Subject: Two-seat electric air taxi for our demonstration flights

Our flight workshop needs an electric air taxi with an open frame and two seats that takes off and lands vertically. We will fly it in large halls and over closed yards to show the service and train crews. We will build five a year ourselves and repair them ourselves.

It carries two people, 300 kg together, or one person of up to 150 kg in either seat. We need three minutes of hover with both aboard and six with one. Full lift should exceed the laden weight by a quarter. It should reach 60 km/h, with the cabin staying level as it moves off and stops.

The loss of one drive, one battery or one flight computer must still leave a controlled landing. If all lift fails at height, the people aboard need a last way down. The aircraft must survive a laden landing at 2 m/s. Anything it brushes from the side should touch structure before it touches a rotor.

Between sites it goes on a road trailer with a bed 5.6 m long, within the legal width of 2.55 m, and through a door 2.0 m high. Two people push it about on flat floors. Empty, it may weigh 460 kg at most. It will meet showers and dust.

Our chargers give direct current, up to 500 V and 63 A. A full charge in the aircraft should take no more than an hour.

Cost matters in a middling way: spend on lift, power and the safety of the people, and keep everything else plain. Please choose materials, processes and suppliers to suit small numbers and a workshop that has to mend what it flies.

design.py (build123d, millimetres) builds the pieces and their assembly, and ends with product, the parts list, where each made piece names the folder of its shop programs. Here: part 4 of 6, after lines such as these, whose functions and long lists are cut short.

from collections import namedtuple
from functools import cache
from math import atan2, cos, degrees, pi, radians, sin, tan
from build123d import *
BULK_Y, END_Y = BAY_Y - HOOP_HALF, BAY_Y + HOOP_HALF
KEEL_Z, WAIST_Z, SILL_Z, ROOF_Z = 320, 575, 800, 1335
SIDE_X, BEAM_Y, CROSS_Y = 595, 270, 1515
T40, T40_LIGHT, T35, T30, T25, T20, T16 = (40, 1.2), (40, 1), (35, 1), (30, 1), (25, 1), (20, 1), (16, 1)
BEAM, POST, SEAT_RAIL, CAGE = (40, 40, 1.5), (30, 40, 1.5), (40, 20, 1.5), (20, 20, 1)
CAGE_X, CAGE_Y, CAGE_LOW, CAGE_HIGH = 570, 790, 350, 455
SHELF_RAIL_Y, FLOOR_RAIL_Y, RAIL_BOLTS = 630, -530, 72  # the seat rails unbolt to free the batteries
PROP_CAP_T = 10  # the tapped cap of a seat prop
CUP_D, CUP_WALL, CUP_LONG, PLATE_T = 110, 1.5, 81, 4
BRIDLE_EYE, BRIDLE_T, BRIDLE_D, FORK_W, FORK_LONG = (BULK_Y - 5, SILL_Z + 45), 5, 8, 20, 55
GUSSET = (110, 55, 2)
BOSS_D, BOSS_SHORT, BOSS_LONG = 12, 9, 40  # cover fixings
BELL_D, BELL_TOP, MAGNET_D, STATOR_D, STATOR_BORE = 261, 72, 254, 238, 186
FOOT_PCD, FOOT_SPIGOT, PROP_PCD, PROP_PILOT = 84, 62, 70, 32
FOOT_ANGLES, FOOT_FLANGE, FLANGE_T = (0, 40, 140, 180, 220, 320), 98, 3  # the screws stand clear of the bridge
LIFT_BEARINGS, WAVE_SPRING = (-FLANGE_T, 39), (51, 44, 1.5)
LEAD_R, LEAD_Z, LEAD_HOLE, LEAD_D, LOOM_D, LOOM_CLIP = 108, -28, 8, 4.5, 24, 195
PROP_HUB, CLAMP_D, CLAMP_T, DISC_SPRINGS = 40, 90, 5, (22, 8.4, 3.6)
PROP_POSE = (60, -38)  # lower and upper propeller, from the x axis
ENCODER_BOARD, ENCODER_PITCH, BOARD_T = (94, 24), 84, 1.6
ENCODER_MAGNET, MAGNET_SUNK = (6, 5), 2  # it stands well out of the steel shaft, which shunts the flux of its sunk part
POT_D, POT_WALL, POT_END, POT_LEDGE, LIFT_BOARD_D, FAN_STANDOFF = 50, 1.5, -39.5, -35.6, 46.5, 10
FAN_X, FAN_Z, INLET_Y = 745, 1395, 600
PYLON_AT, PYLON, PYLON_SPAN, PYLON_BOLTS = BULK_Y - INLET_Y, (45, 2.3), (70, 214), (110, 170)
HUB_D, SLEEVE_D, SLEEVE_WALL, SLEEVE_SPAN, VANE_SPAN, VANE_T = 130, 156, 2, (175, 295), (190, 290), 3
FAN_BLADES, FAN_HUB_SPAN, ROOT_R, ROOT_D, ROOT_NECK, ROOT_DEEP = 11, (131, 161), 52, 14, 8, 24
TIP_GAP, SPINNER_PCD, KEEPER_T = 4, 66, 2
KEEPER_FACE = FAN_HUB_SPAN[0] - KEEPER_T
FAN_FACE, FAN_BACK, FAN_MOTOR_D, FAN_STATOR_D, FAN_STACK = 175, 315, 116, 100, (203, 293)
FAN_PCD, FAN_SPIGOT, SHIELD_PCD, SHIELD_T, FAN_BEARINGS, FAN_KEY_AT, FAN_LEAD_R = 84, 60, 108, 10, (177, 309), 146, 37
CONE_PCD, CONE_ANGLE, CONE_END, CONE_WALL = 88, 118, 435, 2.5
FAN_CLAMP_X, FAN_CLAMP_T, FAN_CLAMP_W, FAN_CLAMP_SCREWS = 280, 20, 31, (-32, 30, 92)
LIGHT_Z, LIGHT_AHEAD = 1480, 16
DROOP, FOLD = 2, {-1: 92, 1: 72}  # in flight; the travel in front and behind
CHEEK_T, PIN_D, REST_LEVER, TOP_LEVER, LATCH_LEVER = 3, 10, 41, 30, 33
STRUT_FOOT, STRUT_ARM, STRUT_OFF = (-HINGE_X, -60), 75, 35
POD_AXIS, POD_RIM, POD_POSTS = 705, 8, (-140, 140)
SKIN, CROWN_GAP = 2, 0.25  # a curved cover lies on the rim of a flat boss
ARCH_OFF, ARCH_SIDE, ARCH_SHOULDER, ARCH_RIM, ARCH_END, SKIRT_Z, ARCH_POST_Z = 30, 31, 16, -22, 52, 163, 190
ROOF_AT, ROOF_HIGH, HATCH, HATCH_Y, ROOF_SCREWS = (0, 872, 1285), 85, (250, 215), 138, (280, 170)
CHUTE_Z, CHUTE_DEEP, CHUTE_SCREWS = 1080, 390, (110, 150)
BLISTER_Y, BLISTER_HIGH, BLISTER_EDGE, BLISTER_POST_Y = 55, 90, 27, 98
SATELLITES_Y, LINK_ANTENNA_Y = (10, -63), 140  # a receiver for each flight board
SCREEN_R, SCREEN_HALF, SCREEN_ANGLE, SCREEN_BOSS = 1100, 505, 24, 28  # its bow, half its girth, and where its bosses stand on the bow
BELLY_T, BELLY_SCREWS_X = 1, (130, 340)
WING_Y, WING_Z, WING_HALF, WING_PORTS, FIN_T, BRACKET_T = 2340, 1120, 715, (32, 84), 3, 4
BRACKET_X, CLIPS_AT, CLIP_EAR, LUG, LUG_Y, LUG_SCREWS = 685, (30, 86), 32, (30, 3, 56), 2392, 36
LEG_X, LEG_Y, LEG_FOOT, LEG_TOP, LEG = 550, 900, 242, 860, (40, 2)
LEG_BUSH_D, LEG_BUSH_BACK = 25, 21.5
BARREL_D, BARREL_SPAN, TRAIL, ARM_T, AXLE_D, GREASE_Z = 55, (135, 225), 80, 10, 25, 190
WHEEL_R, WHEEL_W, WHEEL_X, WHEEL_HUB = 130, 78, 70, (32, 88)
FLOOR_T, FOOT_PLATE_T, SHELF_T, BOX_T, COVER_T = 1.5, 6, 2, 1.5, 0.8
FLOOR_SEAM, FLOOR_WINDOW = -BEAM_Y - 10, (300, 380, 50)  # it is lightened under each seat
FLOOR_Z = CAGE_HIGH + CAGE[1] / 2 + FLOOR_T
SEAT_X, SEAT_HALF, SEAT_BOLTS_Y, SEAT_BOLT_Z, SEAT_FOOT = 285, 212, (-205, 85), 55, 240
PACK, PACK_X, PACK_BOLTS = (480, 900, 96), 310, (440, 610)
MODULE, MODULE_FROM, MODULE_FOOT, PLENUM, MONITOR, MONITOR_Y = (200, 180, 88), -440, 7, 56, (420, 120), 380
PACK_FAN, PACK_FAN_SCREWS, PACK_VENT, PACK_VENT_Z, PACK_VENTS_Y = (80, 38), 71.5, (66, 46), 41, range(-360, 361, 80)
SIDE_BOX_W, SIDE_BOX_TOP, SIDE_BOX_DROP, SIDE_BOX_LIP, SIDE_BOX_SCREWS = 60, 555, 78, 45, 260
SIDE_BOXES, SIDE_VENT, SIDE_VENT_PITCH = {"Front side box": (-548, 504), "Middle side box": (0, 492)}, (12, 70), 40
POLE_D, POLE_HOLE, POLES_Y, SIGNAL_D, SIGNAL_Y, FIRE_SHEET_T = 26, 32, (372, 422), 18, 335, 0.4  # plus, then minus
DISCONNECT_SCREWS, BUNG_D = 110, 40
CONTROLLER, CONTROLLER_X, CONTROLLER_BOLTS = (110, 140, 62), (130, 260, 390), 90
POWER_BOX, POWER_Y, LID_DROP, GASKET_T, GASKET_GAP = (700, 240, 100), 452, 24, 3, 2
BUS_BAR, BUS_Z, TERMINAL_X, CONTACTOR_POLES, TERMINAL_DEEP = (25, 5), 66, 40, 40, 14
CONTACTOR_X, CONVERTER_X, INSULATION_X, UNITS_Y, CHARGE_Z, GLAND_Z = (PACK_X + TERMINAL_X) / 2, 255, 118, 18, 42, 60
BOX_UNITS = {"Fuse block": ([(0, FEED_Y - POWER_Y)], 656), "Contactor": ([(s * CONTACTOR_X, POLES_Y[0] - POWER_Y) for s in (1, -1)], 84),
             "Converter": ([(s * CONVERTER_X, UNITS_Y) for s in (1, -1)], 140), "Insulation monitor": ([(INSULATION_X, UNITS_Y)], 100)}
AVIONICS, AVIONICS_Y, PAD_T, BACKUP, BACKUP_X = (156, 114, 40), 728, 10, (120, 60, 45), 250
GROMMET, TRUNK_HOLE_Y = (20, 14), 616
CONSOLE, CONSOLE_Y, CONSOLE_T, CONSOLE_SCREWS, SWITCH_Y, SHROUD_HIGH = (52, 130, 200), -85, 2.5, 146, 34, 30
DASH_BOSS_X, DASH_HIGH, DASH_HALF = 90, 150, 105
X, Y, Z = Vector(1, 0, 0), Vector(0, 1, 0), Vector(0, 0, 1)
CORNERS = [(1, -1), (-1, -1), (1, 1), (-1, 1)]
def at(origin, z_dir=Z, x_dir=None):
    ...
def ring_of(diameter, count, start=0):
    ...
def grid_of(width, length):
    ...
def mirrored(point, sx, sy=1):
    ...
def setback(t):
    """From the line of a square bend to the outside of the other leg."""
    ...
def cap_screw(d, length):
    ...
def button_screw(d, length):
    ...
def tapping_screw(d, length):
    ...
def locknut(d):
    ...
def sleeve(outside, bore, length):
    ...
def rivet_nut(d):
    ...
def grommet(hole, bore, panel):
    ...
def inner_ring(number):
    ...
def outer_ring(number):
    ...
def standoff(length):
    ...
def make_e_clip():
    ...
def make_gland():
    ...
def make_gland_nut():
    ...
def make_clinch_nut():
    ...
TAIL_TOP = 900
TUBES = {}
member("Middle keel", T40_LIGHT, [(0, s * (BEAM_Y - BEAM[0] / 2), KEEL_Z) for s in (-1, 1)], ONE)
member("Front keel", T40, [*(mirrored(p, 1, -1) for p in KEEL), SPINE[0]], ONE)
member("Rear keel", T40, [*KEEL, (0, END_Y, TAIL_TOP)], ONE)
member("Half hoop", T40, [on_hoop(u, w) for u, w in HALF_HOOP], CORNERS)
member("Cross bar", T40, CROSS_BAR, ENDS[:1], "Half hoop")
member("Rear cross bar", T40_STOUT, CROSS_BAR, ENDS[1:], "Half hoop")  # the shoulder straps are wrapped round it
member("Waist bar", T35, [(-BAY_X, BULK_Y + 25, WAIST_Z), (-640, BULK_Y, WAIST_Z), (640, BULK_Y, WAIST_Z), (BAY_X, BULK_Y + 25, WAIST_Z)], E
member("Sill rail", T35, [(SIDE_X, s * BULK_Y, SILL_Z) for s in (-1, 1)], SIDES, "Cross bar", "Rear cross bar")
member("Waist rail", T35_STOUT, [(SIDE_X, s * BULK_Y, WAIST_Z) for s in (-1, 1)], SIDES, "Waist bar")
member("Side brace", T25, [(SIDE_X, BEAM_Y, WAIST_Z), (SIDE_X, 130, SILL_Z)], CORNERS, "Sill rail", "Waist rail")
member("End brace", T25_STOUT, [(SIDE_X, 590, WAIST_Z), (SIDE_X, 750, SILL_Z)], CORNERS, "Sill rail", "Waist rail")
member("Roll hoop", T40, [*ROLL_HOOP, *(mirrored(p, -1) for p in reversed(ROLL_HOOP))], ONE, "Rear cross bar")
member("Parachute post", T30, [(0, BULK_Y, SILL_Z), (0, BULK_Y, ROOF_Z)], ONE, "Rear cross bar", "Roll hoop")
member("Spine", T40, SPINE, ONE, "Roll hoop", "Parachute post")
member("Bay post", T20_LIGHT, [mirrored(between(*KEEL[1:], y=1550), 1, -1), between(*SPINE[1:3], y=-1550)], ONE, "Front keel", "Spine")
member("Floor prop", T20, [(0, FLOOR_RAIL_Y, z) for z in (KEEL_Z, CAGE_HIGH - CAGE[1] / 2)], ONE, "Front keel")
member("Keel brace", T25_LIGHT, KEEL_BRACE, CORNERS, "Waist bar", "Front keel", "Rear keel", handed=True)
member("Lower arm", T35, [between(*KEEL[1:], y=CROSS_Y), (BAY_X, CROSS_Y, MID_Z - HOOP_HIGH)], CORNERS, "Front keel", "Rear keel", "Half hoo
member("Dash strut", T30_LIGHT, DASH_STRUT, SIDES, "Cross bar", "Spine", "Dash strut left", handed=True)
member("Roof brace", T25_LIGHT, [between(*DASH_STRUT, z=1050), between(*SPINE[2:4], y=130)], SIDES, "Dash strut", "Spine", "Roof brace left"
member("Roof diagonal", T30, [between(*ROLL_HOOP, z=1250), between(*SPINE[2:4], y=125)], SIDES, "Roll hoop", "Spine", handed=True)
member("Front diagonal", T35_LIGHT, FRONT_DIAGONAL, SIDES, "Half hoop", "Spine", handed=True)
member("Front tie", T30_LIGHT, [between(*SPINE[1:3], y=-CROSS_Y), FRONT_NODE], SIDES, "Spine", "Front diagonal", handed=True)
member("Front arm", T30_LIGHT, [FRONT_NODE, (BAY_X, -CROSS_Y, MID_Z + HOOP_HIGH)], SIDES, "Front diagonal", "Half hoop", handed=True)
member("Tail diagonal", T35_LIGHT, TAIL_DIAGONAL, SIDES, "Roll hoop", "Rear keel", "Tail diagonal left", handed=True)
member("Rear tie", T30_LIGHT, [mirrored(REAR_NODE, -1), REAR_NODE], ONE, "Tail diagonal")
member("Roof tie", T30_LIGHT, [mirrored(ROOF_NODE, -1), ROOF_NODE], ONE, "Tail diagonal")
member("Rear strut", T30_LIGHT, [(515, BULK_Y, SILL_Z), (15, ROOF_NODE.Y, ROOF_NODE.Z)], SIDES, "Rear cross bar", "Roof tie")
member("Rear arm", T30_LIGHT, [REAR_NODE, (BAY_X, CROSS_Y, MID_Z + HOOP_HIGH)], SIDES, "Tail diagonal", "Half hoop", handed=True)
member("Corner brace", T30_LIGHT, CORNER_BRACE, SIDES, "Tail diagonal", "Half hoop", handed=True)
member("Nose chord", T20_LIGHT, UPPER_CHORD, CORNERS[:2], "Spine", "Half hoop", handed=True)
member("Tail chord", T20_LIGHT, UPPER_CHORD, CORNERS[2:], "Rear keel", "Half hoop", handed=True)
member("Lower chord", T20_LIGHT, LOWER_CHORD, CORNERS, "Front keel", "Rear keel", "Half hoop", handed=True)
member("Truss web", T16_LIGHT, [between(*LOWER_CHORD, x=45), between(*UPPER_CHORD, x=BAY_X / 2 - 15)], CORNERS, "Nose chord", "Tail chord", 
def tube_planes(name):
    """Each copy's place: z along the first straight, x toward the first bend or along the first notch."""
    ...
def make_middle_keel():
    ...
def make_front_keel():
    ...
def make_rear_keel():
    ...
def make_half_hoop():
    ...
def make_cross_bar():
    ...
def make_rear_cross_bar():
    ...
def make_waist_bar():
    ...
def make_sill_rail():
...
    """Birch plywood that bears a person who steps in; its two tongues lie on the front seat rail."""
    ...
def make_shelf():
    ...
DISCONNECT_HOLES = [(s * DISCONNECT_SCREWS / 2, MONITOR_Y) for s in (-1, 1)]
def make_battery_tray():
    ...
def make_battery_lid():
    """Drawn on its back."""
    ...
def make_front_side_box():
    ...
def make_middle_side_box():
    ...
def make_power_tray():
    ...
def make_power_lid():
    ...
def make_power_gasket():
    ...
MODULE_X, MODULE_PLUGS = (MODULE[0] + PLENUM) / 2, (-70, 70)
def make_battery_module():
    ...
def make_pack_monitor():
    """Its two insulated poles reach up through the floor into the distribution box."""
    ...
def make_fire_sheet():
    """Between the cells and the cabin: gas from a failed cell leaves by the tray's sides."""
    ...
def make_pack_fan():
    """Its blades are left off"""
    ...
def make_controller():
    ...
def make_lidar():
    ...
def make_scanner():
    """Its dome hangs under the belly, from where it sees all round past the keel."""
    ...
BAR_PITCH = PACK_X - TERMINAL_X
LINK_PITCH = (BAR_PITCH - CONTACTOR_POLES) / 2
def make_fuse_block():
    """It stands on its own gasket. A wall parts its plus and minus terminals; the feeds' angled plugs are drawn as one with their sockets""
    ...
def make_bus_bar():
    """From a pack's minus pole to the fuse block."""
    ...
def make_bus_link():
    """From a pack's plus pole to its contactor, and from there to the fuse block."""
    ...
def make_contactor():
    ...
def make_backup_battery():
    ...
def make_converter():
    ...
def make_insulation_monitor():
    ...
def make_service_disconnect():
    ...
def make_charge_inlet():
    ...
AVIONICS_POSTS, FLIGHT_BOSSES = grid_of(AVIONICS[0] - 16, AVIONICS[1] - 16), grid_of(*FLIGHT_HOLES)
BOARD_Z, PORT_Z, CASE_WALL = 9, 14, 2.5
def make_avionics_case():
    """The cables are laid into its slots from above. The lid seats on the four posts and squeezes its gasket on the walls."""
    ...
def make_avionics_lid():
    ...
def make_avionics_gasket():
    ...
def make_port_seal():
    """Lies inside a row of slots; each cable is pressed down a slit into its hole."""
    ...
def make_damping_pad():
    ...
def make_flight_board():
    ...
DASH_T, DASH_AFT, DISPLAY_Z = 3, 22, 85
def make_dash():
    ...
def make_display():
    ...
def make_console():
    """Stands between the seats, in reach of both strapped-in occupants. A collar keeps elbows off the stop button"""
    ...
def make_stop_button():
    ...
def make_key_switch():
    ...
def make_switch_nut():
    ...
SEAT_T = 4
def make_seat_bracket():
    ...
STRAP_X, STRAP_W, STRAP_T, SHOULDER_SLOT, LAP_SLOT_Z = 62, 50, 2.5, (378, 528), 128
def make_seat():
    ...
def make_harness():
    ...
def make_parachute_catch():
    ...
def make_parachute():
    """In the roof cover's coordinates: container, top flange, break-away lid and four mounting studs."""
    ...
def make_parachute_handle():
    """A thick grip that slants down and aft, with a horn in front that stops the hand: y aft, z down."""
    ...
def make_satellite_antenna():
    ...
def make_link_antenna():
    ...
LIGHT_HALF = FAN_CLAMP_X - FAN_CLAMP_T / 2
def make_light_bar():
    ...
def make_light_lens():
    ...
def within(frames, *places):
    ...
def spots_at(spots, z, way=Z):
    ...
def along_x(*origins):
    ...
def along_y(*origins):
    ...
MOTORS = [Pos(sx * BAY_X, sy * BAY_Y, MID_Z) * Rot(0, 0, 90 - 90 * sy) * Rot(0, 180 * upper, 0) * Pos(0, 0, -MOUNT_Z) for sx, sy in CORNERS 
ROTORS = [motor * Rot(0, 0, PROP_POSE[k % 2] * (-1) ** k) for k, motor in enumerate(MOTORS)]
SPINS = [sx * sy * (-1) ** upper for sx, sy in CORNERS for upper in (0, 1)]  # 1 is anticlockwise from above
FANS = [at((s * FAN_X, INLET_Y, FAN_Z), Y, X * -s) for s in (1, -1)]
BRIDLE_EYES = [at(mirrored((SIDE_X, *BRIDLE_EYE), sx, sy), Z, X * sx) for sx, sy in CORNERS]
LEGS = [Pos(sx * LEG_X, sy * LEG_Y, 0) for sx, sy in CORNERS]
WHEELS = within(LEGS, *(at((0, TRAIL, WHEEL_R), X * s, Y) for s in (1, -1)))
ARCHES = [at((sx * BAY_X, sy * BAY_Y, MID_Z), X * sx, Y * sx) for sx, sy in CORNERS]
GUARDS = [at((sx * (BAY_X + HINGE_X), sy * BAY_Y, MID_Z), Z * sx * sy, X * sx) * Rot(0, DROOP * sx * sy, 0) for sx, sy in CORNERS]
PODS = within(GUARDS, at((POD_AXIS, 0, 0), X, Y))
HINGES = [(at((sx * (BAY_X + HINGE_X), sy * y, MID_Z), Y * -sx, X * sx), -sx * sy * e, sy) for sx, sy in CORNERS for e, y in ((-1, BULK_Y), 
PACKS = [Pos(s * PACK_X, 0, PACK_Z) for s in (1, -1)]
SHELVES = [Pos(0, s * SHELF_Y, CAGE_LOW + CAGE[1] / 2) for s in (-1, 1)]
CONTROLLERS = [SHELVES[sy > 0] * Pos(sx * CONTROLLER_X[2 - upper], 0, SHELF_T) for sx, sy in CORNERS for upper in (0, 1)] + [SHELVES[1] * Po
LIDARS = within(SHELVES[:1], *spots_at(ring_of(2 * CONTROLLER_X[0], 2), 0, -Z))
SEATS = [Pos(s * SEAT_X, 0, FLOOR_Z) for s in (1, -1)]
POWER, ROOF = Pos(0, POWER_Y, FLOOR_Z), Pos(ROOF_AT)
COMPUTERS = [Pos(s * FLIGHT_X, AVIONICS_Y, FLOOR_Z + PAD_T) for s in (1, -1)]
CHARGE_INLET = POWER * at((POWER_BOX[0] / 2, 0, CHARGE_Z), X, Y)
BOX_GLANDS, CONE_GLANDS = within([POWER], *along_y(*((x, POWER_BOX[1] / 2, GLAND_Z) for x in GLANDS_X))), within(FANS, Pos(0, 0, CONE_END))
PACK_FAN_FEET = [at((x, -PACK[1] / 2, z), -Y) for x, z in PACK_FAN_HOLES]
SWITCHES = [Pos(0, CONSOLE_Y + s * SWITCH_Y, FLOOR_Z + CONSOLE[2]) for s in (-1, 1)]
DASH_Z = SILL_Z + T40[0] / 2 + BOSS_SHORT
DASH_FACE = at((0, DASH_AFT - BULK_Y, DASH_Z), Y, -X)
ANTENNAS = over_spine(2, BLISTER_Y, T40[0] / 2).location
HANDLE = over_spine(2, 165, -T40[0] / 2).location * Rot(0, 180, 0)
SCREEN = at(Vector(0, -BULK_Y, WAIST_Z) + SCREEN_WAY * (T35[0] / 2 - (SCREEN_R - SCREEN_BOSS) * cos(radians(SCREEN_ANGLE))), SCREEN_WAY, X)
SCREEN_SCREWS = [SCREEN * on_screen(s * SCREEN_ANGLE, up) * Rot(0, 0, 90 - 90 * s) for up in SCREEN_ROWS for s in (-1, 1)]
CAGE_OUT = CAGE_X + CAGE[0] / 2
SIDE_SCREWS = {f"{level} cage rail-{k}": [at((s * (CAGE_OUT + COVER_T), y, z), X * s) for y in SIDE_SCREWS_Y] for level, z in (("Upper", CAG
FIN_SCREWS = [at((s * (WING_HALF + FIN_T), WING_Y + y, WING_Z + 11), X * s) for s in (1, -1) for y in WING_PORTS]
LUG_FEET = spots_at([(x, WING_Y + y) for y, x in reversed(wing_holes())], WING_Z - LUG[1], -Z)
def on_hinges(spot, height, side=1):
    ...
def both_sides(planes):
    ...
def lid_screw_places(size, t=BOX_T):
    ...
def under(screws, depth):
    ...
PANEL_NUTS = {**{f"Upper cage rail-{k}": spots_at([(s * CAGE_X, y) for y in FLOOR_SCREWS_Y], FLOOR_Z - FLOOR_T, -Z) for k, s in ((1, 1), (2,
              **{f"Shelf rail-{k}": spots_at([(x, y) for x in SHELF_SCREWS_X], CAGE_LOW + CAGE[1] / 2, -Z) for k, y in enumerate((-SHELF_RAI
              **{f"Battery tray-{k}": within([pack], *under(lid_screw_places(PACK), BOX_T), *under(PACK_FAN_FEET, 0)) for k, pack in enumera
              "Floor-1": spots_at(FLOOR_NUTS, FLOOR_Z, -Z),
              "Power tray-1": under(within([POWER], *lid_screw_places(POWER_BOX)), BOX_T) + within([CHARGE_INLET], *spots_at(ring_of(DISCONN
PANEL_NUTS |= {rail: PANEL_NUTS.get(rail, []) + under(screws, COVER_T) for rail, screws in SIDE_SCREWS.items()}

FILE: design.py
def layout():
    """The places of all copies, by piece."""
    cheek = T40[0] / 2 + CHEEK_T
    struts = [plane * at((*STRUT_FOOT, out * STRUT_OFF), Z, STRUT_LINE) for plane, out, _ in HINGES]
    props = [Pos((motor * Pos(0, 0, BELL_TOP + PROP_HUB / 2)).position) * Rot(0, 0, PROP_POSE[k % 2]) for k, motor in enumerate(MOTORS)]
    lugs = [Plane(p, Y, X) for p in lug_bolts()]
    ears = [p.shift_origin(p.from_local_coords((0, CLIP_EAR))) for p in CLIP_PLANES]
    fan_board, clamp_top = SHIELD_BACK + FAN_STANDOFF + BOARD_T, BELL_TOP + PROP_HUB + CLAMP_T
    bars = spots_at([(s * CONTACTOR_X, POLES_Y[1]) for s in (1, -1)], FLOOR_Z + BUS_Z)
    links = spots_at([(s * CONTACTOR_X + side * (CONTACTOR_POLES + LINK_PITCH) / 2, POLES_Y[0]) for s in (1, -1) for side in (1, -1)], FLOOR_Z + BUS_Z)
    places = {name: [plane.location for plane in tube_planes(name)] for name in TUBES}
    for name, frames, heights in (("Lift", MOTORS, LIFT_BEARINGS), ("Fan", FANS, FAN_BEARINGS), ("Wheel", WHEELS, (WHEEL_HUB[0], WHEEL_HUB[1] - 12))):
        places[f"{name} bearing inner"] = places[f"{name} bearing outer"] = within(frames, *(Pos(0, 0, z) for z in heights))
    for name, (spots, _) in BOX_UNITS.items():
        places[name] = within([POWER], *spots_at(spots, BOX_T))
    return places | {
        "Floor beam": along_x(*((0, s * BEAM_Y, KEEL_Z) for s in (-1, 1))),
        "Lower cage rail": [at((s * CAGE_X, 0, CAGE_LOW), Y * s, X * -s) for s in (1, -1)],
        "Upper cage rail": [at((s * CAGE_X, 0, CAGE_HIGH), Y * s, X * -s) for s in (1, -1)],
        "Cage upright": spots_at(grid_of(2 * CAGE_X, 2 * CAGE_Y), (CAGE_LOW + CAGE_HIGH) / 2),
        "Shelf rail": along_x(*((0, s * y, CAGE_LOW) for s in (-1, 1) for y in (SHELF_RAIL_Y, CAGE_Y))),
        "Floor rail": along_x(*((0, y, CAGE_HIGH) for y in (-CAGE_Y, FLOOR_RAIL_Y, CAGE_Y))),
        "Seat rail": along_x(*((0, s * BEAM_Y, CAGE_HIGH) for s in (-1, 1))),
        "Rail flange": along_x(*((sx * (CAGE_SPAN - PLATE_T) / 2 - PLATE_T / 2, sy * BEAM_Y, CAGE_HIGH) for sx, sy in CORNERS)),
        "Rail bolt": [at((s * (CAGE_SPAN / 2 - PLATE_T), y, CAGE_HIGH), X * -s) for s in (1, -1) for y in RAIL_BOLTS_Y],
        "Rail nut": [at((s * CAGE_SPAN / 2, y, CAGE_HIGH), X * s) for s in (1, -1) for y in RAIL_BOLTS_Y],
        "Seat prop": spots_at(RAIL_TIES, (CAGE_LOW + CAGE_HIGH - CAGE[1] - PROP_CAP_T) / 2),
        "Prop cap": spots_at(RAIL_TIES, CAGE_HIGH - CAGE[1] / 2 - PROP_CAP_T), "Rail sleeve": spots_at(RAIL_TIES, CAGE_HIGH - CAGE[1] / 2), "Tie bolt": spots_at(RAIL_TIES, FLOOR_Z),
        "Bridle lug": [at((sx * SIDE_X - sy * BRIDLE_T / 2, 0, 0), X * sy, Y * sy) for sx, sy in CORNERS],
        "Bridle fork": BRIDLE_EYES, "Bridle bolt": within(BRIDLE_EYES, at((-FORK_W / 2, 0, 0), -X)), "Bridle nut": within(BRIDLE_EYES, at((FORK_W / 2, 0, 0), X)),
        "Gusset": [at(mirrored((SIDE_X + T35[0] / 2, BULK_Y - T40[0] / 2, SILL_Z - sx * sy * GUSSET[2] / 2), sx, sy), Z * sx * sy, X * sx) for sx, sy in CORNERS],
        "Side post": spots_at(grid_of(2 * SIDE_X, 2 * BEAM_Y), WAIST_Z - BARS["Side post"][1] / 2),
        "Post brace": [at(mirrored(Vector(SIDE_X, 770, WAIST_Z) - POST_BRACE, *s), mirrored(POST_BRACE, *s), mirrored(POST_BRACE.cross(X), *s)) for s in CORNERS],
        "Battery tab": within(PACKS, *spots_at(grid_of(*PACK_BOLTS), -4)),
        "Motor cup": MOTORS, "Cup bridge": within(MOTORS, *along_y((0, 0, BRIDGE_Z))),
        "Motor plate": within(MOTORS, Pos(0, 0, PLATE_Z)),
        "Hinge cheek": [plane * Pos(0, 0, out * side * (cheek - CHEEK_T / 2) - CHEEK_T / 2) for plane, out, _ in HINGES for side in (1, -1)],
        "Stop pin": [plane * Pos(*spot, -cheek) for plane, _, end in HINGES for spot in (REST_PIN, TOP_PINS[end])],
        "Hoop stud": on_hinges(STRUT_FOOT, T40[0] / 2), "Strut stud": on_hinges(STRUT_HEAD, T35[0] / 2),
        "Short boss": [*within(ARCHES, *spots_at(ARCH_SCREWS, T40[0] / 2)), *BELLY_BOSSES,
                       *spots_at([(s * DASH_BOSS_X, -BULK_Y) for s in (-1, 1)], DASH_Z - BOSS_SHORT), *(p.offset(-SKIN - BOSS_SHORT).location for p in SPINE_SCREWS[:2]), HANDLE],
        "Long boss": [p.offset(-SKIN - BOSS_LONG).location for p in SPINE_SCREWS[2:]], "Nose boss": [NOSE_SCREW.offset(-SKIN - NOSE_BOSS).location],
        "Screen boss": within(SCREEN_SCREWS, Pos(0, 0, -SCREEN_BOSS)), "Arch post": within(ARCHES, Pos(0, ARCH_POST_Z, CUP_D / 2)),
        "Parachute plate": along_y((0, BULK_Y + T30[0] / 2, CHUTE_Z)),
        "Antenna plate": [ANTENNAS], "Blister post": [ANTENNAS * Pos(0, BLISTER_POST_Y, 2)],
        "Tube cap": [*within(LEGS, Pos(0, 0, LEG_TOP)), Pos(0, END_Y, TAIL_TOP)],
        "Leg bush": [at((sx * LEG_X, sy * (BULK_Y + LEG_Y) / 2, z), Y * sy * way) for way in (-1, 1) for sx, sy in CORNERS for z in (WAIST_Z, SILL_Z)],

        "Leg": LEGS, "Spindle": LEGS, "Castor barrel": LEGS, "Grease screw": within(LEGS, at((0, -BARREL_D / 2, GREASE_Z), -Y)),
        "Leg bolt": [at((sx * LEG_X, sy * (LEG_Y + LEG_BUSH_BACK), z), Y * sy) for sx, sy in CORNERS for z in (WAIST_Z, SILL_Z)],
        "Leg nut": [at((sx * LEG_X, sy * (BULK_Y - LEG_BUSH_BACK), z), Y * -sy) for sx, sy in CORNERS for z in (WAIST_Z, SILL_Z)],
        "Swivel cap": within(LEGS, at((0, 0, BARREL_SPAN[0]), -Z), Pos(0, 0, BARREL_SPAN[1])),
        "Swivel washer": within(LEGS, Pos(0, 0, SWIVEL_NUT_Z)),
        "Swivel nut": within(LEGS, at((0, 0, SWIVEL_NUT_Z), -Z)),
        "Castor arm": within(LEGS, *along_x((-ARM_T / 2, 0, 0))),
        "Axle": WHEELS[::2], "Wheel rim": WHEELS, "Tyre": within(WHEELS, Pos(0, 0, WHEEL_X)),
        **dict.fromkeys(["Swivel bearing inner", "Swivel bearing outer"], within(LEGS, Pos(0, 0, BARREL_SPAN[0]), at((0, 0, BARREL_SPAN[1]), -Z))),
        "Swivel spacer": within(LEGS, Pos(0, 0, BARREL_SPAN[0] + SWIVEL_DEEP)), "Wheel spacer": within(WHEELS, Pos(0, 0, WHEEL_HUB[0] + 12)),
        "Wheel washer": within(WHEELS, Pos(0, 0, WHEEL_HUB[1])),
        "Wheel nut": within(WHEELS, Pos(0, 0, WHEEL_HUB[1] + 2.5)),

        "Motor base": MOTORS, "Lift stator": MOTORS, "Motor bell": ROTORS, "Magnet ring": ROTORS, "Lift shaft": ROTORS,
        "Shaft spacer": within(ROTORS, Pos(0, 0, LIFT_BEARINGS[0] + 15)),
        "Shaft washer": within(ROTORS, Pos(0, 0, LIFT_BEARINGS[0] - 3)),
        "Shaft nut": within(ROTORS, at((0, 0, LIFT_BEARINGS[0] - 3), -Z)),
        "Anticlockwise propeller": [p for p, spin in zip(props, SPINS) if spin > 0],
        "Clockwise propeller": [p for p, spin in zip(props, SPINS) if spin < 0],
        "Propeller plate": within(ROTORS, Pos(0, 0, BELL_TOP + PROP_HUB)),
        "Propeller springs": within(ROTORS, *spots_at(ring_of(PROP_PCD, 6), clamp_top)),
        "Propeller bolt": within(ROTORS, *spots_at(ring_of(PROP_PCD, 6), clamp_top + DISC_SPRINGS[2])),
        "Bearing spring": within(MOTORS, Pos(0, 0, SPRING_SEAT)),
        "Motor screw": within(MOTORS, *spots_at(FOOT_SCREWS, PLATE_Z, -Z)),
        "Encoder housing": MOTORS, "Housing screw": within(MOTORS, *spots_at(POT_SCREWS, -FLANGE_T, -Z)), "Lift encoder board": within(MOTORS, Pos(0, 0, POT_LEDGE)),
        "Encoder magnet": within(ROTORS, Pos(0, 0, LIFT_SHAFT_END + MAGNET_SUNK - ENCODER_MAGNET[1])) + within(FANS, Pos(0, 0, FAN_SHAFT_END - MAGNET_SUNK)),
        "Short standoff": within(FANS, *spots_at(ring_of(ENCODER_PITCH, 2), SHIELD_BACK)),
        "Encoder board": within(FANS, at((0, 0, fan_board), -Z, X)),
        "Encoder screw": within(FANS, *spots_at(ring_of(ENCODER_PITCH, 2), fan_board)),

        **dict.fromkeys(["Duct liner", "Hub sleeve", "Inlet cowl", "Fan housing", "End shield", "Fan stator", "Fan rotor", "Fan shaft", "Fan key", "Fan hub", "Spinner", "Tail cone"], FANS),
        "Pylon cowl quarter": FANS, "Cowl quarter": within(FANS, *(Rot(0, 0, a) for a in (90, 180, 270))),
        "Vane": within(FANS, *(Rot(0, 0, a) * Plane.XZ.offset(-VANE_T / 2).location for a in (90, 180, 270))),
        "Pylon": within(FANS, at((0, 0, PYLON_AT), X, Z)),
        "Hub flange": within(FANS, Pos(0, 0, FAN_FACE - 4)),
        "Fan motor screw": within(FANS, *spots_at(ring_of(FAN_PCD, 4), FAN_FACE - 4, -Z)),
        "Shield screw": within(FANS, *spots_at(ring_of(SHIELD_PCD, 4, 45), SHIELD_BACK)),
        "Cone screw": within(FANS, *spots_at(ring_of(CONE_PCD, 2, CONE_ANGLE), SHIELD_BACK + 4)),
        "Fan blade": within(FANS, *(Rot(0, 0, 360 * k / FAN_BLADES) for k in range(FAN_BLADES))),
        "Blade keeper": within(FANS, Pos(0, 0, KEEPER_FACE)), "Fan washer": within(FANS, Pos(0, 0, KEEPER_FACE - 2.5)),
        "Fan nut": within(FANS, at((0, 0, KEEPER_FACE - 2.5), -Z)),
        "Spinner screw": within(FANS, *spots_at(ring_of(SPINNER_PCD, 3), KEEPER_FACE - 4, -Z)),
        "Pylon bolt": within(FANS, *spots_at([(x, 0) for x in PYLON_BOLTS], PYLON_AT + PYLON[0] / 2)),
        "Pylon nut": within(FANS, *spots_at([(x, 0) for x in PYLON_BOLTS], PYLON_AT - PYLON[0] / 2, -Z)),
        "Fan tube plug": within(FANS, at((sum(PYLON_BOLTS) / 2, 0, PYLON_AT), X, Z)),
        "Clamp peg": along_y(*((s * FAN_CLAMP_X, BULK_Y + T40[0] / 2, ROOF_Z) for s in (1, -1))),
        "Fan tube": along_x((0, BULK_Y, FAN_Z)),
        "Front fan clamp": [at((s * FAN_CLAMP_X, BULK_Y, ROOF_Z), -X, -Y) for s in (1, -1)],
        "Rear fan clamp": along_x(*((s * FAN_CLAMP_X, BULK_Y, ROOF_Z) for s in (1, -1))),
        "Fan clamp screw": [at((s * FAN_CLAMP_X, BULK_Y - FAN_CLAMP_W, ROOF_Z + z), -Y) for s in (1, -1) for z in FAN_CLAMP_SCREWS],
        **dict.fromkeys(["Light bar", "Light lens"], [Pos(0, BULK_Y - LIGHT_AHEAD, LIGHT_Z)]),
        "Light screw": [at((s * (LIGHT_HALF + FAN_CLAMP_T), BULK_Y - LIGHT_AHEAD, LIGHT_Z), X * s) for s in (1, -1)],

        "Guard bow": GUARDS, "Pod": PODS,
        "Bow sleeve": within(GUARDS, *along_x(BOW[0], BOW[-1])),
        "Guard catch": [plane * Rot(0, 0, -DROOP) * at((CATCH_AT.X, -T35[0] / 2, 0), -Y) for plane, _, end in HINGES if end < 0],
        "Hinge bush": on_hinges((0, 0), 0), "Hinge bolt": on_hinges((0, 0), cheek), "Hinge nut": on_hinges((0, 0), cheek, -1),
        **dict.fromkeys(["Latch body", "Latch bolt"], on_hinges(LATCH_AT, cheek, -1)),
        "Strut barrel": struts, "Strut rod": struts,
        "Strut clip": [place for spot in (STRUT_FOOT, STRUT_HEAD) for place in on_hinges(spot, STUD_SHOULDER + 6.45)],
        "Short pod post": within(PODS, pod_post(POD_POSTS[0])[0].location),
        "Long pod post": within(PODS, pod_post(POD_POSTS[1])[0].location),
        "Pod screw": within(PODS, *(plane.offset(length + CROWN_GAP + SKIN + 0.05).location for plane, length in map(pod_post, POD_POSTS))),

        "Arch": ARCHES, "Arch screw": within(ARCHES, *spots_at(ARCH_SCREWS, ARCH_SIDE), Pos(0, ARCH_POST_Z, SKIRT_OUT)),
        "Spine cover": [SPINE_PLANE.location], "Spine screw": [p.location for p in (NOSE_SCREW, *SPINE_SCREWS)],
        "Screen": [SCREEN], "Screen screw": within(SCREEN_SCREWS, Pos(0, 0, SKIN)),
        "Belly panel": [BELLY], "Belly screw": within(BELLY_BOSSES, Pos(0, 0, BOSS_SHORT + BELLY_T)),
        **{name: [at((s * (CAGE_OUT + COVER_T - SIDE_BOX_W / 2), y, SIDE_BOX_TOP), -Z, X * s) for s in (1, -1)] for name, (y, _) in SIDE_BOXES.items()},
        "Side box screw": [place for own in SIDE_SCREWS.values() for place in own],
        "Roof cover": [ROOF], "Parachute": [ROOF], "Parachute catch": [ROOF],
        "Roof screw": within([ROOF * Pos(0, HATCH_Y, 0)], *spots_at(grid_of(*ROOF_SCREWS), ROOF_HIGH)),
        "Parachute bolt": [at((x, BULK_Y + T30[0] / 2, CHUTE_Z + z), -Y) for x, z in grid_of(*CHUTE_SCREWS)],
        "Parachute handle": [HANDLE * Pos(0, 0, BOSS_SHORT)],
        "Antenna blister": [ANTENNAS * Rot(0, 0, 90)], "Blister screw": [ANTENNAS * Pos(0, BLISTER_POST_Y, BLISTER_HIGH)],
        "Satellite antenna": [ANTENNAS * Pos(0, y, 2) for y in SATELLITES_Y], "Link antenna": [ANTENNAS * Pos(0, LINK_ANTENNA_Y, 2)],
        "Wing": along_x((0, WING_Y, WING_Z)),
        "Fin": along_x(*((x, WING_Y, WING_Z) for x in (WING_HALF, -WING_HALF - FIN_T))),
        "Fin screw": FIN_SCREWS, "Wing insert": under(FIN_SCREWS, FIN_T) + under(LUG_FEET, LUG[1]),
        "Wing lug": [at((s * lugs[0].origin.X, LUG_Y, WING_Z), Y * -s, X * -s) for s in (1, -1)],
        "Lug screw": LUG_FEET,
        "Wing bracket left": [BRACKET_PLANE.location],
        "Wing bracket right": [at(mirrored(BRACKET_PLANE.offset(BRACKET_T).origin, -1), -mirrored(BRACKET_PLANE.z_dir, -1), mirrored(BRACE_PLAN, -1))],
        "Lug bolt": both_sides([p.offset(BRACKET_T) for p in lugs]), "Lug nut": both_sides([p.offset(-LUG[1]).reverse() for p in lugs]),
        "Wing clip": both_sides(CLIP_PLANES),
        "Clip bolt": both_sides([p.offset(BRACKET_T / 2 + 0.8) for p in ears]), "Clip nut": both_sides([p.offset(-BRACKET_T / 2 - 0.8).reverse() for p in ears]),

        "Battery tray": PACKS, "Pack monitor": within(PACKS, Pos(0, 0, BOX_T)),
        "Clinch nut": within(PACKS, *spots_at(grid_of(*PACK_BOLTS), BOX_T)),
        "Battery module": within(PACKS, *spots_at([(s * MODULE_X, MODULE_FROM + (k + 0.5) * MODULE[1]) for k in range(4) for s in (-1, 1)], BOX_T)),
        "Battery lid": within(PACKS, at((0, 0, PACK[2] + COVER_T), -Z, -X)),
        "Battery lid screw": within(PACKS, *lid_screw_places(PACK, COVER_T)),
        "Battery bolt": within(PACKS, *spots_at(grid_of(*PACK_BOLTS), -4, -Z)),
        "Fire sheet": within(PACKS, Pos(0, 0, PACK[2] - FIRE_SHEET_T)),
        "Pack fan": within(PACKS, at((0, -PACK[1] / 2, PACK[2] / 2), -Y, X)), "Pack fan screw": within(within(PACKS, *PACK_FAN_FEET), Pos(0, 0, PACK_FAN[1])),
        "Service disconnect": within(PACKS, at((0, MONITOR_Y, 0), -Z, X)), "Disconnect screw": within(PACKS, *spots_at(DISCONNECT_HOLES, -3, -Z)),
        "Shelf": SHELVES, "Shelf screw": within(SHELVES, *spots_at(SHELF_SCREWS, SHELF_T)),
        "Controller": CONTROLLERS, "Backup battery": spots_at(BACKUPS, FLOOR_Z), "Scanner": LIDARS[:1], "Lidar": LIDARS[1:],
        "Controller screw": within(CONTROLLERS + LIDARS, *spots_at(ring_of(CONTROLLER_BOLTS, 2, 90), -SHELF_T, -Z)),
        "Rivet nut": spots_at(SEAT_FEET, FLOOR_Z - FLOOR_T, -Z),
        "Floor": [Pos(0, 0, FLOOR_Z - FLOOR_T)], "Foot plate": [Pos(0, 0, FLOOR_Z - FLOOR_T)],
        "Floor screw": [Pos(x, y, FLOOR_Z) for x, y in FLOOR_SCREWS if y > FLOOR_SEAM],
        "Foot plate screw": [Pos(x, y, FLOOR_Z - FLOOR_T + FOOT_PLATE_T) for x, y in FLOOR_SCREWS if y < FLOOR_SEAM],
        "Panel nut": [place for own in PANEL_NUTS.values() for place in own],
        "Grommet": spots_at(FLOOR_GROMMETS, FLOOR_Z - FLOOR_T), "Pole grommet": spots_at(POLES, FLOOR_Z),
        "Gland": BOX_GLANDS + CONE_GLANDS, "Gland nut": under(BOX_GLANDS, BOX_T) + under(CONE_GLANDS, CONE_WALL),
        "Cup grommet": within(MOTORS, *(at((0, -d / 2, LEAD_Z), Y) for d in (POT_D, CUP_D))),
        "Loom clip": within(MOTORS, at(hoop_run(LOOM_CLIP), Y, Z)), "Lower loom wrap": MOTORS[::2], "Upper loom wrap": MOTORS[1::2],
        "Power tray": [POWER], "Power lid": [POWER * at((0, 0, POWER_BOX[2] + BOX_T), -Z, -X)],
        "Power lid screw": within([POWER], *lid_screw_places(POWER_BOX)),
        "Power gasket": [POWER * Pos(0, 0, POWER_BOX[2] - GASKET_T)],
        "Unit screw": [Pos(*spot, FLOOR_Z + BOX_T * (k < len(UNIT_SCREWS)) + 3) for k, spot in enumerate(FLOOR_NUTS)],
        "Bus bar": bars, "Bus link": links,
        "Bus bolt": within(bars, *spots_at(ring_of(BAR_PITCH, 2), BUS_BAR[1])) + within(links, *spots_at(ring_of(LINK_PITCH, 2), BUS_BAR[1])),
        "Charge inlet": [CHARGE_INLET], "Inlet screw": within([CHARGE_INLET], *spots_at(ring_of(DISCONNECT_SCREWS, 2), 3)),
        "Damping pad": within(COMPUTERS, Pos(0, 0, -PAD_T)), "Avionics case": COMPUTERS, "Avionics lid": within(COMPUTERS, Pos(0, 0, AVIONICS[2])),
        "Avionics gasket": within(COMPUTERS, Pos(0, 0, AVIONICS[2] - GASKET_T)),
        "Port seal": within(COMPUTERS, *(at((0, s * (AVIONICS[1] / 2 - CASE_WALL), 0), Y * -s, X * s) for s in (-1, 1))),
        "Flight board": within(COMPUTERS, Pos(0, 0, BOARD_Z)),
        "Board screw": within(COMPUTERS, *spots_at(FLIGHT_BOSSES, BOARD_Z + BOARD_T)),
        "Avionics screw": within(COMPUTERS, *spots_at(AVIONICS_POSTS, AVIONICS[2] + 2)),
        "Dash": [at((0, DASH_AFT - BULK_Y - setback(DASH_T), DASH_Z), Z, Y)],
        "Dash screw": spots_at([(s * DASH_BOSS_X, -BULK_Y) for s in (-1, 1)], DASH_Z + DASH_T),
        "Display": [DASH_FACE * Pos(0, DISPLAY_Z, 0)],
        "Display screw": within([DASH_FACE * Pos(0, DISPLAY_Z, 0)], *spots_at(grid_of(75, 75), -DASH_T, -Z)),
        "Console": [Pos(0, CONSOLE_Y, FLOOR_Z)], "Key switch": SWITCHES[:1], "Stop button": SWITCHES[1:], "Switch nut": under(SWITCHES, CONSOLE_T),
        "Seat": SEATS, "Harness": SEATS,
        "Seat bracket": within(SEATS, *(at((s * (SEAT_HALF + setback(SEAT_T)), 0, 0), Z, X * -s) for s in (1, -1))),
        "Seat bolt": within(SEATS, *(at((s * (SEAT_HALF + SEAT_T + strap), y, SEAT_BOLT_Z), X * s) for y, strap in zip(SEAT_BOLTS_Y, (0, STRAP_T)) for s in (1, -1))),
        "Seat foot bolt": spots_at(SEAT_FEET, FLOOR_Z + SEAT_T),
    }


if __name__ == "__main__":
    PLACES = layout()

    def set_out(name, piece):
        return [place * piece for place in PLACES[name]]

    assembly = Compound(children=[
        *set_out("Middle keel", make_middle_keel()),  # Middle keel
        *set_out("Front keel", make_front_keel()),  # Front keel
        *set_out("Rear keel", make_rear_keel()),  # Rear keel
        *set_out("Half hoop", make_half_hoop()),  # Half hoop
        *set_out("Cross bar", make_cross_bar()),  # Cross bar
        *set_out("Rear cross bar", make_rear_cross_bar()),  # Rear cross bar
        *set_out("Waist bar", make_waist_bar()),  # Waist bar
        *set_out("Sill rail", make_sill_rail()),  # Sill rail
        *set_out("Waist rail", make_waist_rail()),  # Waist rail
        *set_out("Side brace", make_side_brace()),  # Side brace
        *set_out("End brace", make_end_brace()),  # End brace

        *set_out("Roll hoop", make_roll_hoop()),  # Roll hoop
        *set_out("Parachute post", make_parachute_post()),  # Parachute post
        *set_out("Spine", make_spine()),  # Spine
        *set_out("Bay post", make_bay_post()),  # Bay post
        *set_out("Floor prop", make_floor_prop()),  # Floor prop
        *set_out("Keel brace left", make_keel_brace_left()),  # Keel brace left
        *set_out("Keel brace right", make_keel_brace_right()),  # Keel brace right
        *set_out("Lower arm left", make_lower_arm_left()),  # Lower arm left
        *set_out("Lower arm right", make_lower_arm_right()),  # Lower arm right
        *set_out("Dash strut left", make_dash_strut_left()),  # Dash strut left
        *set_out("Dash strut right", make_dash_strut_right()),  # Dash strut right
        *set_out("Roof brace left", make_roof_brace_left()),  # Roof brace left
        *set_out("Roof brace right", make_roof_brace_right()),  # Roof brace right
        *set_out("Roof diagonal left", make_roof_diagonal_left()),  # Roof diagonal left
        *set_out("Roof diagonal right", make_roof_diagonal_right()),  # Roof diagonal right
        *set_out("Front diagonal left", make_front_diagonal_left()),  # Front diagonal left
        *set_out("Front diagonal right", make_front_diagonal_right()),  # Front diagonal right
        *set_out("Front tie left", make_front_tie_left()),  # Front tie left
        *set_out("Front tie right", make_front_tie_right()),  # Front tie right
        *set_out("Front arm left", make_front_arm_left()),  # Front arm left
        *set_out("Front arm right", make_front_arm_right()),  # Front arm right
        *set_out("Tail diagonal left", make_tail_diagonal_left()),  # Tail diagonal left
        *set_out("Tail diagonal right", make_tail_diagonal_right()),  # Tail diagonal right
        *set_out("Rear tie", make_rear_tie()),  # Rear tie
        *set_out("Roof tie", make_roof_tie()),  # Roof tie
        *set_out("Rear strut", make_rear_strut()),  # Rear strut
        *set_out("Rear arm left", make_rear_arm_left()),  # Rear arm left
        *set_out("Rear arm right", make_rear_arm_right()),  # Rear arm right
        *set_out("Corner brace left", make_corner_brace_left()),  # Corner brace left
        *set_out("Corner brace right", make_corner_brace_right()),  # Corner brace right
        *set_out("Nose chord left", make_nose_chord_left()),  # Nose chord left
        *set_out("Nose chord right", make_nose_chord_right()),  # Nose chord right
        *set_out("Tail chord left", make_tail_chord_left()),  # Tail chord left
        *set_out("Tail chord right", make_tail_chord_right()),  # Tail chord right
        *set_out("Lower chord left", make_lower_chord_left()),  # Lower chord left
        *set_out("Lower chord right", make_lower_chord_right()),  # Lower chord right
        *set_out("Truss web", make_truss_web()),  # Truss web
        *set_out("Lift bearing inner", inner_ring(6205)),  # Lift bearing inner
        *set_out("Lift bearing outer", outer_ring(6205)),  # Lift bearing outer
        *set_out("Fan bearing inner", inner_ring(6004)),  # Fan bearing inner
        *set_out("Fan bearing outer", outer_ring(6004)),  # Fan bearing outer
        *set_out("Swivel bearing inner", make_swivel_bearing_inner()),  # Swivel bearing inner
        *set_out("Swivel bearing outer", make_swivel_bearing_outer()),  # Swivel bearing outer
        *set_out("Wheel bearing inner", inner_ring(6004)),  # Wheel bearing inner
        *set_out("Wheel bearing outer", outer_ring(6004)),  # Wheel bearing outer
        *set_out("Fuse block", make_fuse_block()),  # Fuse block
        *set_out("Contactor", make_contactor()),  # Contactor
        *set_out("Converter", make_converter()),  # Converter
        *set_out("Insulation monitor", make_insulation_monitor()),  # Insulation monitor
        *set_out("Floor beam", make_floor_beam()),  # Floor beam
        *set_out("Lower cage rail", make_lower_cage_rail()),  # Lower cage rail
        *set_out("Upper cage rail", make_upper_cage_rail()),  # Upper cage rail
        *set_out("Cage upright", make_cage_upright()),  # Cage upright
        *set_out("Shelf rail", make_shelf_rail()),  # Shelf rail
        *set_out("Floor rail", make_floor_rail()),  # Floor rail
        *set_out("Seat rail", make_seat_rail()),  # Seat rail
        *set_out("Rail flange", make_rail_flange()),  # Rail flange
        *set_out("Rail bolt", cap_screw(6, 16)),  # Rail bolt
        *set_out("Rail nut", rivet_nut(6)),  # Rail nut
        *set_out("Seat prop", make_seat_prop()),  # Seat prop
        *set_out("Prop cap", make_prop_cap()),  # Prop cap
        *set_out("Rail sleeve", make_rail_sleeve()),  # Rail sleeve
        *set_out("Tie bolt", cap_screw(8, 35)),  # Tie bolt
        *set_out("Bridle lug", make_bridle_lug()),  # Bridle lug
        *set_out("Bridle fork", make_bridle_fork()),  # Bridle fork
        *set_out("Bridle bolt", cap_screw(10, 35)),  # Bridle bolt
        *set_out("Bridle nut", locknut(10)),  # Bridle nut
        *set_out("Gusset", make_gusset()),  # Gusset
        *set_out("Side post", make_side_post()),  # Side post
        *set_out("Post brace", make_post_brace()),  # Post brace
        *set_out("Battery tab", make_battery_tab()),  # Battery tab
        *set_out("Motor cup", make_motor_cup()),  # Motor cup
        *set_out("Cup bridge", make_cup_bridge()),  # Cup bridge
        *set_out("Motor plate", make_motor_plate()),  # Motor plate
        *set_out("Hinge cheek", make_hinge_cheek()),  # Hinge cheek
        *set_out("Stop pin", make_stop_pin()),  # Stop pin
        *set_out("Strut stud", make_strut_stud()),  # Strut stud
        *set_out("Hoop stud", make_hoop_stud()),  # Hoop stud
        *set_out("Short boss", make_short_boss()),  # Short boss
        *set_out("Long boss", make_long_boss()),  # Long boss
        *set_out("Nose boss", make_nose_boss()),  # Nose boss
        *set_out("Screen boss", make_screen_boss()),  # Screen boss
        *set_out("Arch post", make_arch_post()),  # Arch post
        *set_out("Parachute plate", make_parachute_plate()),  # Parachute plate
        *set_out("Antenna plate", make_antenna_plate()),  # Antenna plate
        *set_out("Blister post", make_blister_post()),  # Blister post
        *set_out("Tube cap", make_tube_cap()),  # Tube cap
        *set_out("Leg bush", make_leg_bush()),  # Leg bush
        *set_out("Leg", make_leg()),  # Leg
        *set_out("Spindle", make_spindle()),  # Spindle
        *set_out("Castor barrel", make_castor_barrel()),  # Castor barrel
        *set_out("Grease screw", button_screw(5, 8)),  # Grease screw
        *set_out("Leg bolt", cap_screw(12, 120)),  # Leg bolt
        *set_out("Leg nut", locknut(12)),  # Leg nut
        *set_out("Swivel cap", make_swivel_cap()),  # Swivel cap
        *set_out("Swivel washer", sleeve(*SWIVEL_WASHER)),  # Swivel washer
        *set_out("Swivel nut", locknut(16)),  # Swivel nut
        *set_out("Castor arm", make_castor_arm()),  # Castor arm
        *set_out("Axle", make_axle()),  # Axle
        *set_out("Wheel rim", make_wheel_rim()),  # Wheel rim
        *set_out("Tyre", make_tyre()),  # Tyre
        *set_out("Swivel spacer", make_swivel_spacer()),  # Swivel spacer
        *set_out("Wheel spacer", make_wheel_spacer()),  # Wheel spacer
        *set_out("Wheel washer", sleeve(24, 13, 2.5)),  # Wheel washer
        *set_out("Wheel nut", locknut(12)),  # Wheel nut
        *set_out("Motor base", make_motor_base()),  # Motor base
        *set_out("Lift stator", make_lift_stator()),  # Lift stator
        *set_out("Motor bell", make_motor_bell()),  # Motor bell
        *set_out("Magnet ring", make_magnet_ring()),  # Magnet ring
        *set_out("Lift shaft", make_lift_shaft()),  # Lift shaft
        *set_out("Shaft spacer", make_shaft_spacer()),  # Shaft spacer
        *set_out("Shaft washer", sleeve(30, 17, 3)),  # Shaft washer
        *set_out("Shaft nut", locknut(16)),  # Shaft nut
        *set_out("Anticlockwise propeller", make_anticlockwise_propeller()),  # Anticlockwise propeller
        *set_out("Clockwise propeller", make_clockwise_propeller()),  # Clockwise propeller
        *set_out("Propeller plate", make_propeller_plate()),  # Propeller plate
        *set_out("Propeller springs", make_propeller_springs()),  # Propeller springs
        *set_out("Propeller bolt", cap_screw(8, 65)),  # Propeller bolt
        *set_out("Motor screw", cap_screw(8, 20)),  # Motor screw
        *set_out("Bearing spring", sleeve(*WAVE_SPRING)),  # Bearing spring
        *set_out("Encoder housing", make_encoder_housing()),  # Encoder housing
        *set_out("Housing screw", cap_screw(4, 12)),  # Housing screw
        *set_out("Lift encoder board", make_lift_encoder_board()),  # Lift encoder board
        *set_out("Encoder magnet", sleeve(ENCODER_MAGNET[0], 0, ENCODER_MAGNET[1])),  # Encoder magnet
        *set_out("Short standoff", standoff(FAN_STANDOFF)),  # Short standoff
        *set_out("Encoder board", make_encoder_board()),  # Encoder board
        *set_out("Encoder screw", cap_screw(3, 6)),  # Encoder screw
        *set_out("Duct liner", make_duct_liner()),  # Duct liner
        *set_out("Hub sleeve", make_hub_sleeve()),  # Hub sleeve
        *set_out("Inlet cowl", make_inlet_cowl()),  # Inlet cowl
        *set_out("Fan housing", make_fan_housing()),  # Fan housing
        *set_out("End shield", make_end_shield()),  # End shield
        *set_out("Fan stator", make_fan_stator()),  # Fan stator
        *set_out("Fan rotor", make_fan_rotor()),  # Fan rotor
        *set_out("Fan shaft", make_fan_shaft()),  # Fan shaft
        *set_out("Fan key", make_fan_key()),  # Fan key
        *set_out("Fan hub", make_fan_hub()),  # Fan hub
        *set_out("Spinner", make_spinner()),  # Spinner
        *set_out("Tail cone", make_tail_cone()),  # Tail cone
        *set_out("Pylon cowl quarter", make_pylon_cowl_quarter()),  # Pylon cowl quarter
        *set_out("Cowl quarter", make_cowl_quarter()),  # Cowl quarter
        *set_out("Vane", make_vane()),  # Vane
        *set_out("Pylon", make_pylon()),  # Pylon
        *set_out("Hub flange", make_hub_flange()),  # Hub flange
        *set_out("Fan motor screw", cap_screw(6, 16)),  # Fan motor screw
        *set_out("Shield screw", cap_screw(4, 20)),  # Shield screw
        *set_out("Cone screw", cap_screw(4, 12)),  # Cone screw
        *set_out("Fan blade", make_fan_blade()),  # Fan blade
        *set_out("Blade keeper", make_blade_keeper()),  # Blade keeper
        *set_out("Fan washer", sleeve(24, 13, 2.5)),  # Fan washer
        *set_out("Fan nut", locknut(12)),  # Fan nut
        *set_out("Spinner screw", cap_screw(4, 12)),  # Spinner screw
        *set_out("Pylon bolt", cap_screw(6, 55)),  # Pylon bolt
        *set_out("Pylon nut", locknut(6)),  # Pylon nut
        *set_out("Fan tube plug", make_fan_tube_plug()),  # Fan tube plug
        *set_out("Clamp peg", make_clamp_peg()),  # Clamp peg
        *set_out("Fan tube", make_fan_tube()),  # Fan tube
        *set_out("Front fan clamp", make_front_fan_clamp()),  # Front fan clamp
        *set_out("Rear fan clamp", make_rear_fan_clamp()),  # Rear fan clamp
        *set_out("Fan clamp screw", cap_screw(6, 55)),  # Fan clamp screw
        *set_out("Light bar", make_light_bar()),  # Light bar
        *set_out("Light lens", make_light_lens()),  # Light lens
        *set_out("Light screw", cap_screw(6, 30)),  # Light screw
        *set_out("Guard bow", make_guard_bow()),  # Guard bow
        *set_out("Pod", make_pod()),  # Pod
        *set_out("Bow sleeve", make_bow_sleeve()),  # Bow sleeve
        *set_out("Guard catch", make_guard_catch()),  # Guard catch
        *set_out("Hinge bush", make_hinge_bush()),  # Hinge bush
        *set_out("Hinge bolt", button_screw(8, 60)),  # Hinge bolt
        *set_out("Hinge nut", locknut(8)),  # Hinge nut
        *set_out("Latch body", make_latch_body()),  # Latch body
        *set_out("Latch bolt", make_latch_bolt()),  # Latch bolt
        *set_out("Strut barrel", make_strut_barrel()),  # Strut barrel
        *set_out("Strut rod", make_strut_rod()),  # Strut rod
        *set_out("Strut clip", make_e_clip()),  # Strut clip
        *set_out("Short pod post", make_short_pod_post()),  # Short pod post
        *set_out("Long pod post", make_long_pod_post()),  # Long pod post
        *set_out("Pod screw", button_screw(5, 8)),  # Pod screw
        *set_out("Arch", make_arch()),  # Arch
        *set_out("Arch screw", button_screw(5, 8)),  # Arch screw
        *set_out("Spine cover", make_spine_cover()),  # Spine cover
        *set_out("Spine screw", button_screw(5, 8)),  # Spine screw
        *set_out("Screen", make_screen()),  # Screen
        *set_out("Screen screw", button_screw(5, 8)),  # Screen screw
        *set_out("Belly panel", make_belly_panel()),  # Belly panel
        *set_out("Belly screw", button_screw(5, 8)),  # Belly screw
        *set_out("Front side box", make_front_side_box()),  # Front side box
        *set_out("Middle side box", make_middle_side_box()),  # Middle side box
        *set_out("Side box screw", button_screw(4, 10)),  # Side box screw
        *set_out("Roof cover", make_roof_cover()),  # Roof cover
        *set_out("Parachute", make_parachute()),  # Parachute
        *set_out("Parachute catch", make_parachute_catch()),  # Parachute catch
        *set_out("Roof screw", button_screw(5, 8)),  # Roof screw
        *set_out("Parachute bolt", cap_screw(8, 20)),  # Parachute bolt
        *set_out("Parachute handle", make_parachute_handle()),  # Parachute handle
        *set_out("Antenna blister", make_antenna_blister()),  # Antenna blister
        *set_out("Blister screw", button_screw(5, 8)),  # Blister screw
        *set_out("Satellite antenna", make_satellite_antenna()),  # Satellite antenna
        *set_out("Link antenna", make_link_antenna()),  # Link antenna
        *set_out("Wing", make_wing()),  # Wing
        *set_out("Wing insert", rivet_nut(4)),  # Wing insert
        *set_out("Fin", make_fin()),  # Fin
        *set_out("Fin screw", button_screw(4, 10)),  # Fin screw
        *set_out("Wing lug", make_wing_lug()),  # Wing lug
        *set_out("Lug screw", button_screw(4, 10)),  # Lug screw
        *set_out("Wing bracket left", make_wing_bracket_left()),  # Wing bracket left
        *set_out("Wing bracket right", make_wing_bracket_right()),  # Wing bracket right
        *set_out("Lug bolt", cap_screw(6, 16)),  # Lug bolt
        *set_out("Lug nut", locknut(6)),  # Lug nut
        *set_out("Wing clip", make_wing_clip()),  # Wing clip
        *set_out("Clip bolt", cap_screw(6, 16)),  # Clip bolt
        *set_out("Clip nut", locknut(6)),  # Clip nut
        *set_out("Battery tray", make_battery_tray()),  # Battery tray
        *set_out("Pack monitor", make_pack_monitor()),  # Pack monitor
        *set_out("Clinch nut", make_clinch_nut()),  # Clinch nut
        *set_out("Battery module", make_battery_module()),  # Battery module
        *set_out("Battery lid", make_battery_lid()),  # Battery lid
        *set_out("Battery lid screw", button_screw(4, 10)),  # Battery lid screw
        *set_out("Battery bolt", cap_screw(6, 12)),  # Battery bolt
        *set_out("Fire sheet", make_fire_sheet()),  # Fire sheet
        *set_out("Pack fan", make_pack_fan()),  # Pack fan
        *set_out("Pack fan screw", cap_screw(4, 45)),  # Pack fan screw
        *set_out("Shelf", make_shelf()),  # Shelf
        *set_out("Shelf screw", button_screw(4, 10)),  # Shelf screw
        *set_out("Controller", make_controller()),  # Controller
        *set_out("Backup battery", make_backup_battery()),  # Backup battery
        *set_out("Lidar", make_lidar()),  # Lidar
        *set_out("Scanner", make_scanner()),  # Scanner
        *set_out("Controller screw", cap_screw(5, 10)),  # Controller screw
        *set_out("Rivet nut", rivet_nut(8)),  # Rivet nut
        *set_out("Floor", make_floor()),  # Floor
        *set_out("Foot plate", make_foot_plate()),  # Foot plate
        *set_out("Floor screw", button_screw(4, 10)),  # Floor screw
        *set_out("Foot plate screw", button_screw(4, 16)),  # Foot plate screw
        *set_out("Panel nut", rivet_nut(4)),  # Panel nut
        *set_out("Grommet", grommet(*GROMMET, FLOOR_T)),  # Grommet
        *set_out("Pole grommet", grommet(POLE_HOLE, POLE_D, BOX_T)),  # Pole grommet
        *set_out("Cup grommet", grommet(LEAD_HOLE, LEAD_D, 2)),  # Cup grommet
        *set_out("Loom clip", make_loom_clip()),  # Loom clip
        *set_out("Lower loom wrap", make_lower_loom_wrap()),  # Lower loom wrap
        *set_out("Upper loom wrap", make_upper_loom_wrap()),  # Upper loom wrap
        *set_out("Gland", make_gland()),  # Gland
        *set_out("Gland nut", make_gland_nut()),  # Gland nut
        *set_out("Power tray", make_power_tray()),  # Power tray
        *set_out("Power lid", make_power_lid()),  # Power lid
        *set_out("Power gasket", make_power_gasket()),  # Power gasket
        *set_out("Power lid screw", button_screw(4, 10)),  # Power lid screw
        *set_out("Unit screw", button_screw(4, 10)),  # Unit screw
        *set_out("Bus bar", make_bus_bar()),  # Bus bar
        *set_out("Bus link", make_bus_link()),  # Bus link
        *set_out("Bus bolt", cap_screw(8, 16)),  # Bus bolt
        *set_out("Service disconnect", make_service_disconnect()),  # Service disconnect
        *set_out("Charge inlet", make_charge_inlet()),  # Charge inlet
        *set_out("Inlet screw", button_screw(4, 10)),  # Inlet screw
        *set_out("Disconnect screw", button_screw(4, 10)),  # Disconnect screw
        *set_out("Damping pad", make_damping_pad()),  # Damping pad
        *set_out("Avionics case", make_avionics_case()),  # Avionics case
        *set_out("Avionics lid", make_avionics_lid()),  # Avionics lid
        *set_out("Avionics gasket", make_avionics_gasket()),  # Avionics gasket
        *set_out("Port seal", make_port_seal()),  # Port seal
        *set_out("Flight board", make_flight_board()),  # Flight board
        *set_out("Board screw", tapping_screw(2.9, 9.5)),  # Board screw
        *set_out("Avionics screw", tapping_screw(2.9, 9.5)),  # Avionics screw
        *set_out("Dash", make_dash()),  # Dash
        *set_out("Dash screw", button_screw(5, 8)),  # Dash screw
        *set_out("Display", make_display()),  # Display
        *set_out("Display screw", button_screw(4, 8)),  # Display screw
        *set_out("Console", make_console()),  # Console
        *set_out("Key switch", make_key_switch()),  # Key switch
        *set_out("Stop button", make_stop_button()),  # Stop button
        *set_out("Switch nut", make_switch_nut()),  # Switch nut
        *set_out("Seat", make_seat()),  # Seat
        *set_out("Harness", make_harness()),  # Harness
        *set_out("Seat bracket", make_seat_bracket()),  # Seat bracket
        *set_out("Seat bolt", cap_screw(8, 20)),  # Seat bolt
        *set_out("Seat foot bolt", cap_screw(8, 20)),  # Seat foot bolt
    ])

    # ------------------------------------------------------------ pieces

    # Every machine screw without a locknut is set with medium-strength threadlocker; those through ASA and polycarbonate have a dry nylon patch instead.
    # The shaft nuts clamp aluminium: 70 N m on a lift shaft or a castor's spindle, 25 N m on a fan shaft or an axle. The encoders' magnets are magnetised across their diameter.
    STANDARD = {"ISO4762 M12x120": ["Leg bolt"], "ISO4762 M10x35": ["Bridle bolt"], "ISO4762 M8x65": ["Propeller bolt"], "ISO4762 M8x35": ["Tie bolt"],
                "ISO4762 M8x16": ["Bus bolt"], "ISO4762 M8x20": ["Motor screw", "Parachute bolt", "Seat bolt", "Seat foot bolt"],
                "ISO4762 M6x55": ["Pylon bolt", "Fan clamp screw"], "ISO4762 M6x30": ["Light screw"],
                "ISO4762 M6x16": ["Fan motor screw", "Lug bolt", "Clip bolt", "Rail bolt"], "ISO4762 M6x12": ["Battery bolt"], "ISO4762 M5x10": ["Controller screw"],
                "ISO4762 M4x45": ["Pack fan screw"], "ISO4762 M4x20": ["Shield screw"], "ISO4762 M4x12": ["Cone screw", "Spinner screw", "Housing screw"], "ISO4762 M3x6": ["Encoder screw"],
                "ISO7380 M8x60": ["Hinge bolt"], "ISO7380 M5x8": ["Pod screw", "Arch screw", "Spine screw", "Screen screw", "Roof screw", "Dash screw", "Blister screw", "Grease screw", "Belly screw"],
                "ISO7380 M4x16": ["Foot plate screw"], "ISO7380 M4x8": ["Display screw"], "TAPPING 2.9x9.5": ["Board screw", "Avionics screw"],
                "ISO7380 M4x10": ["Unit screw", "Disconnect screw", "Inlet screw", "Lug screw", "Battery lid screw", "Power lid screw", "Shelf screw", "Floor screw", "Side box screw", "Fin screw"],
                "ISO7040 M16": ["Swivel nut", "Shaft nut"], "ISO7040 M12": ["Wheel nut", "Fan nut", "Leg nut"], "ISO7040 M10": ["Bridle nut"], "ISO7040 M8": ["Hinge nut"],
                "ISO7040 M6": ["Pylon nut", "Lug nut", "Clip nut"], "ISO7089 M12": ["Wheel washer", "Fan washer"],
                "BEARING 6205": ["Lift bearing inner", "Lift bearing outer"],
                "BEARING 6004": ["Fan bearing inner", "Fan bearing outer", "Wheel bearing inner", "Wheel bearing outer"],
                "DIN6799 5": ["Strut clip"], "CLINCH M6": ["Clinch nut"], "MAGNET 6x5": ["Encoder magnet"]}
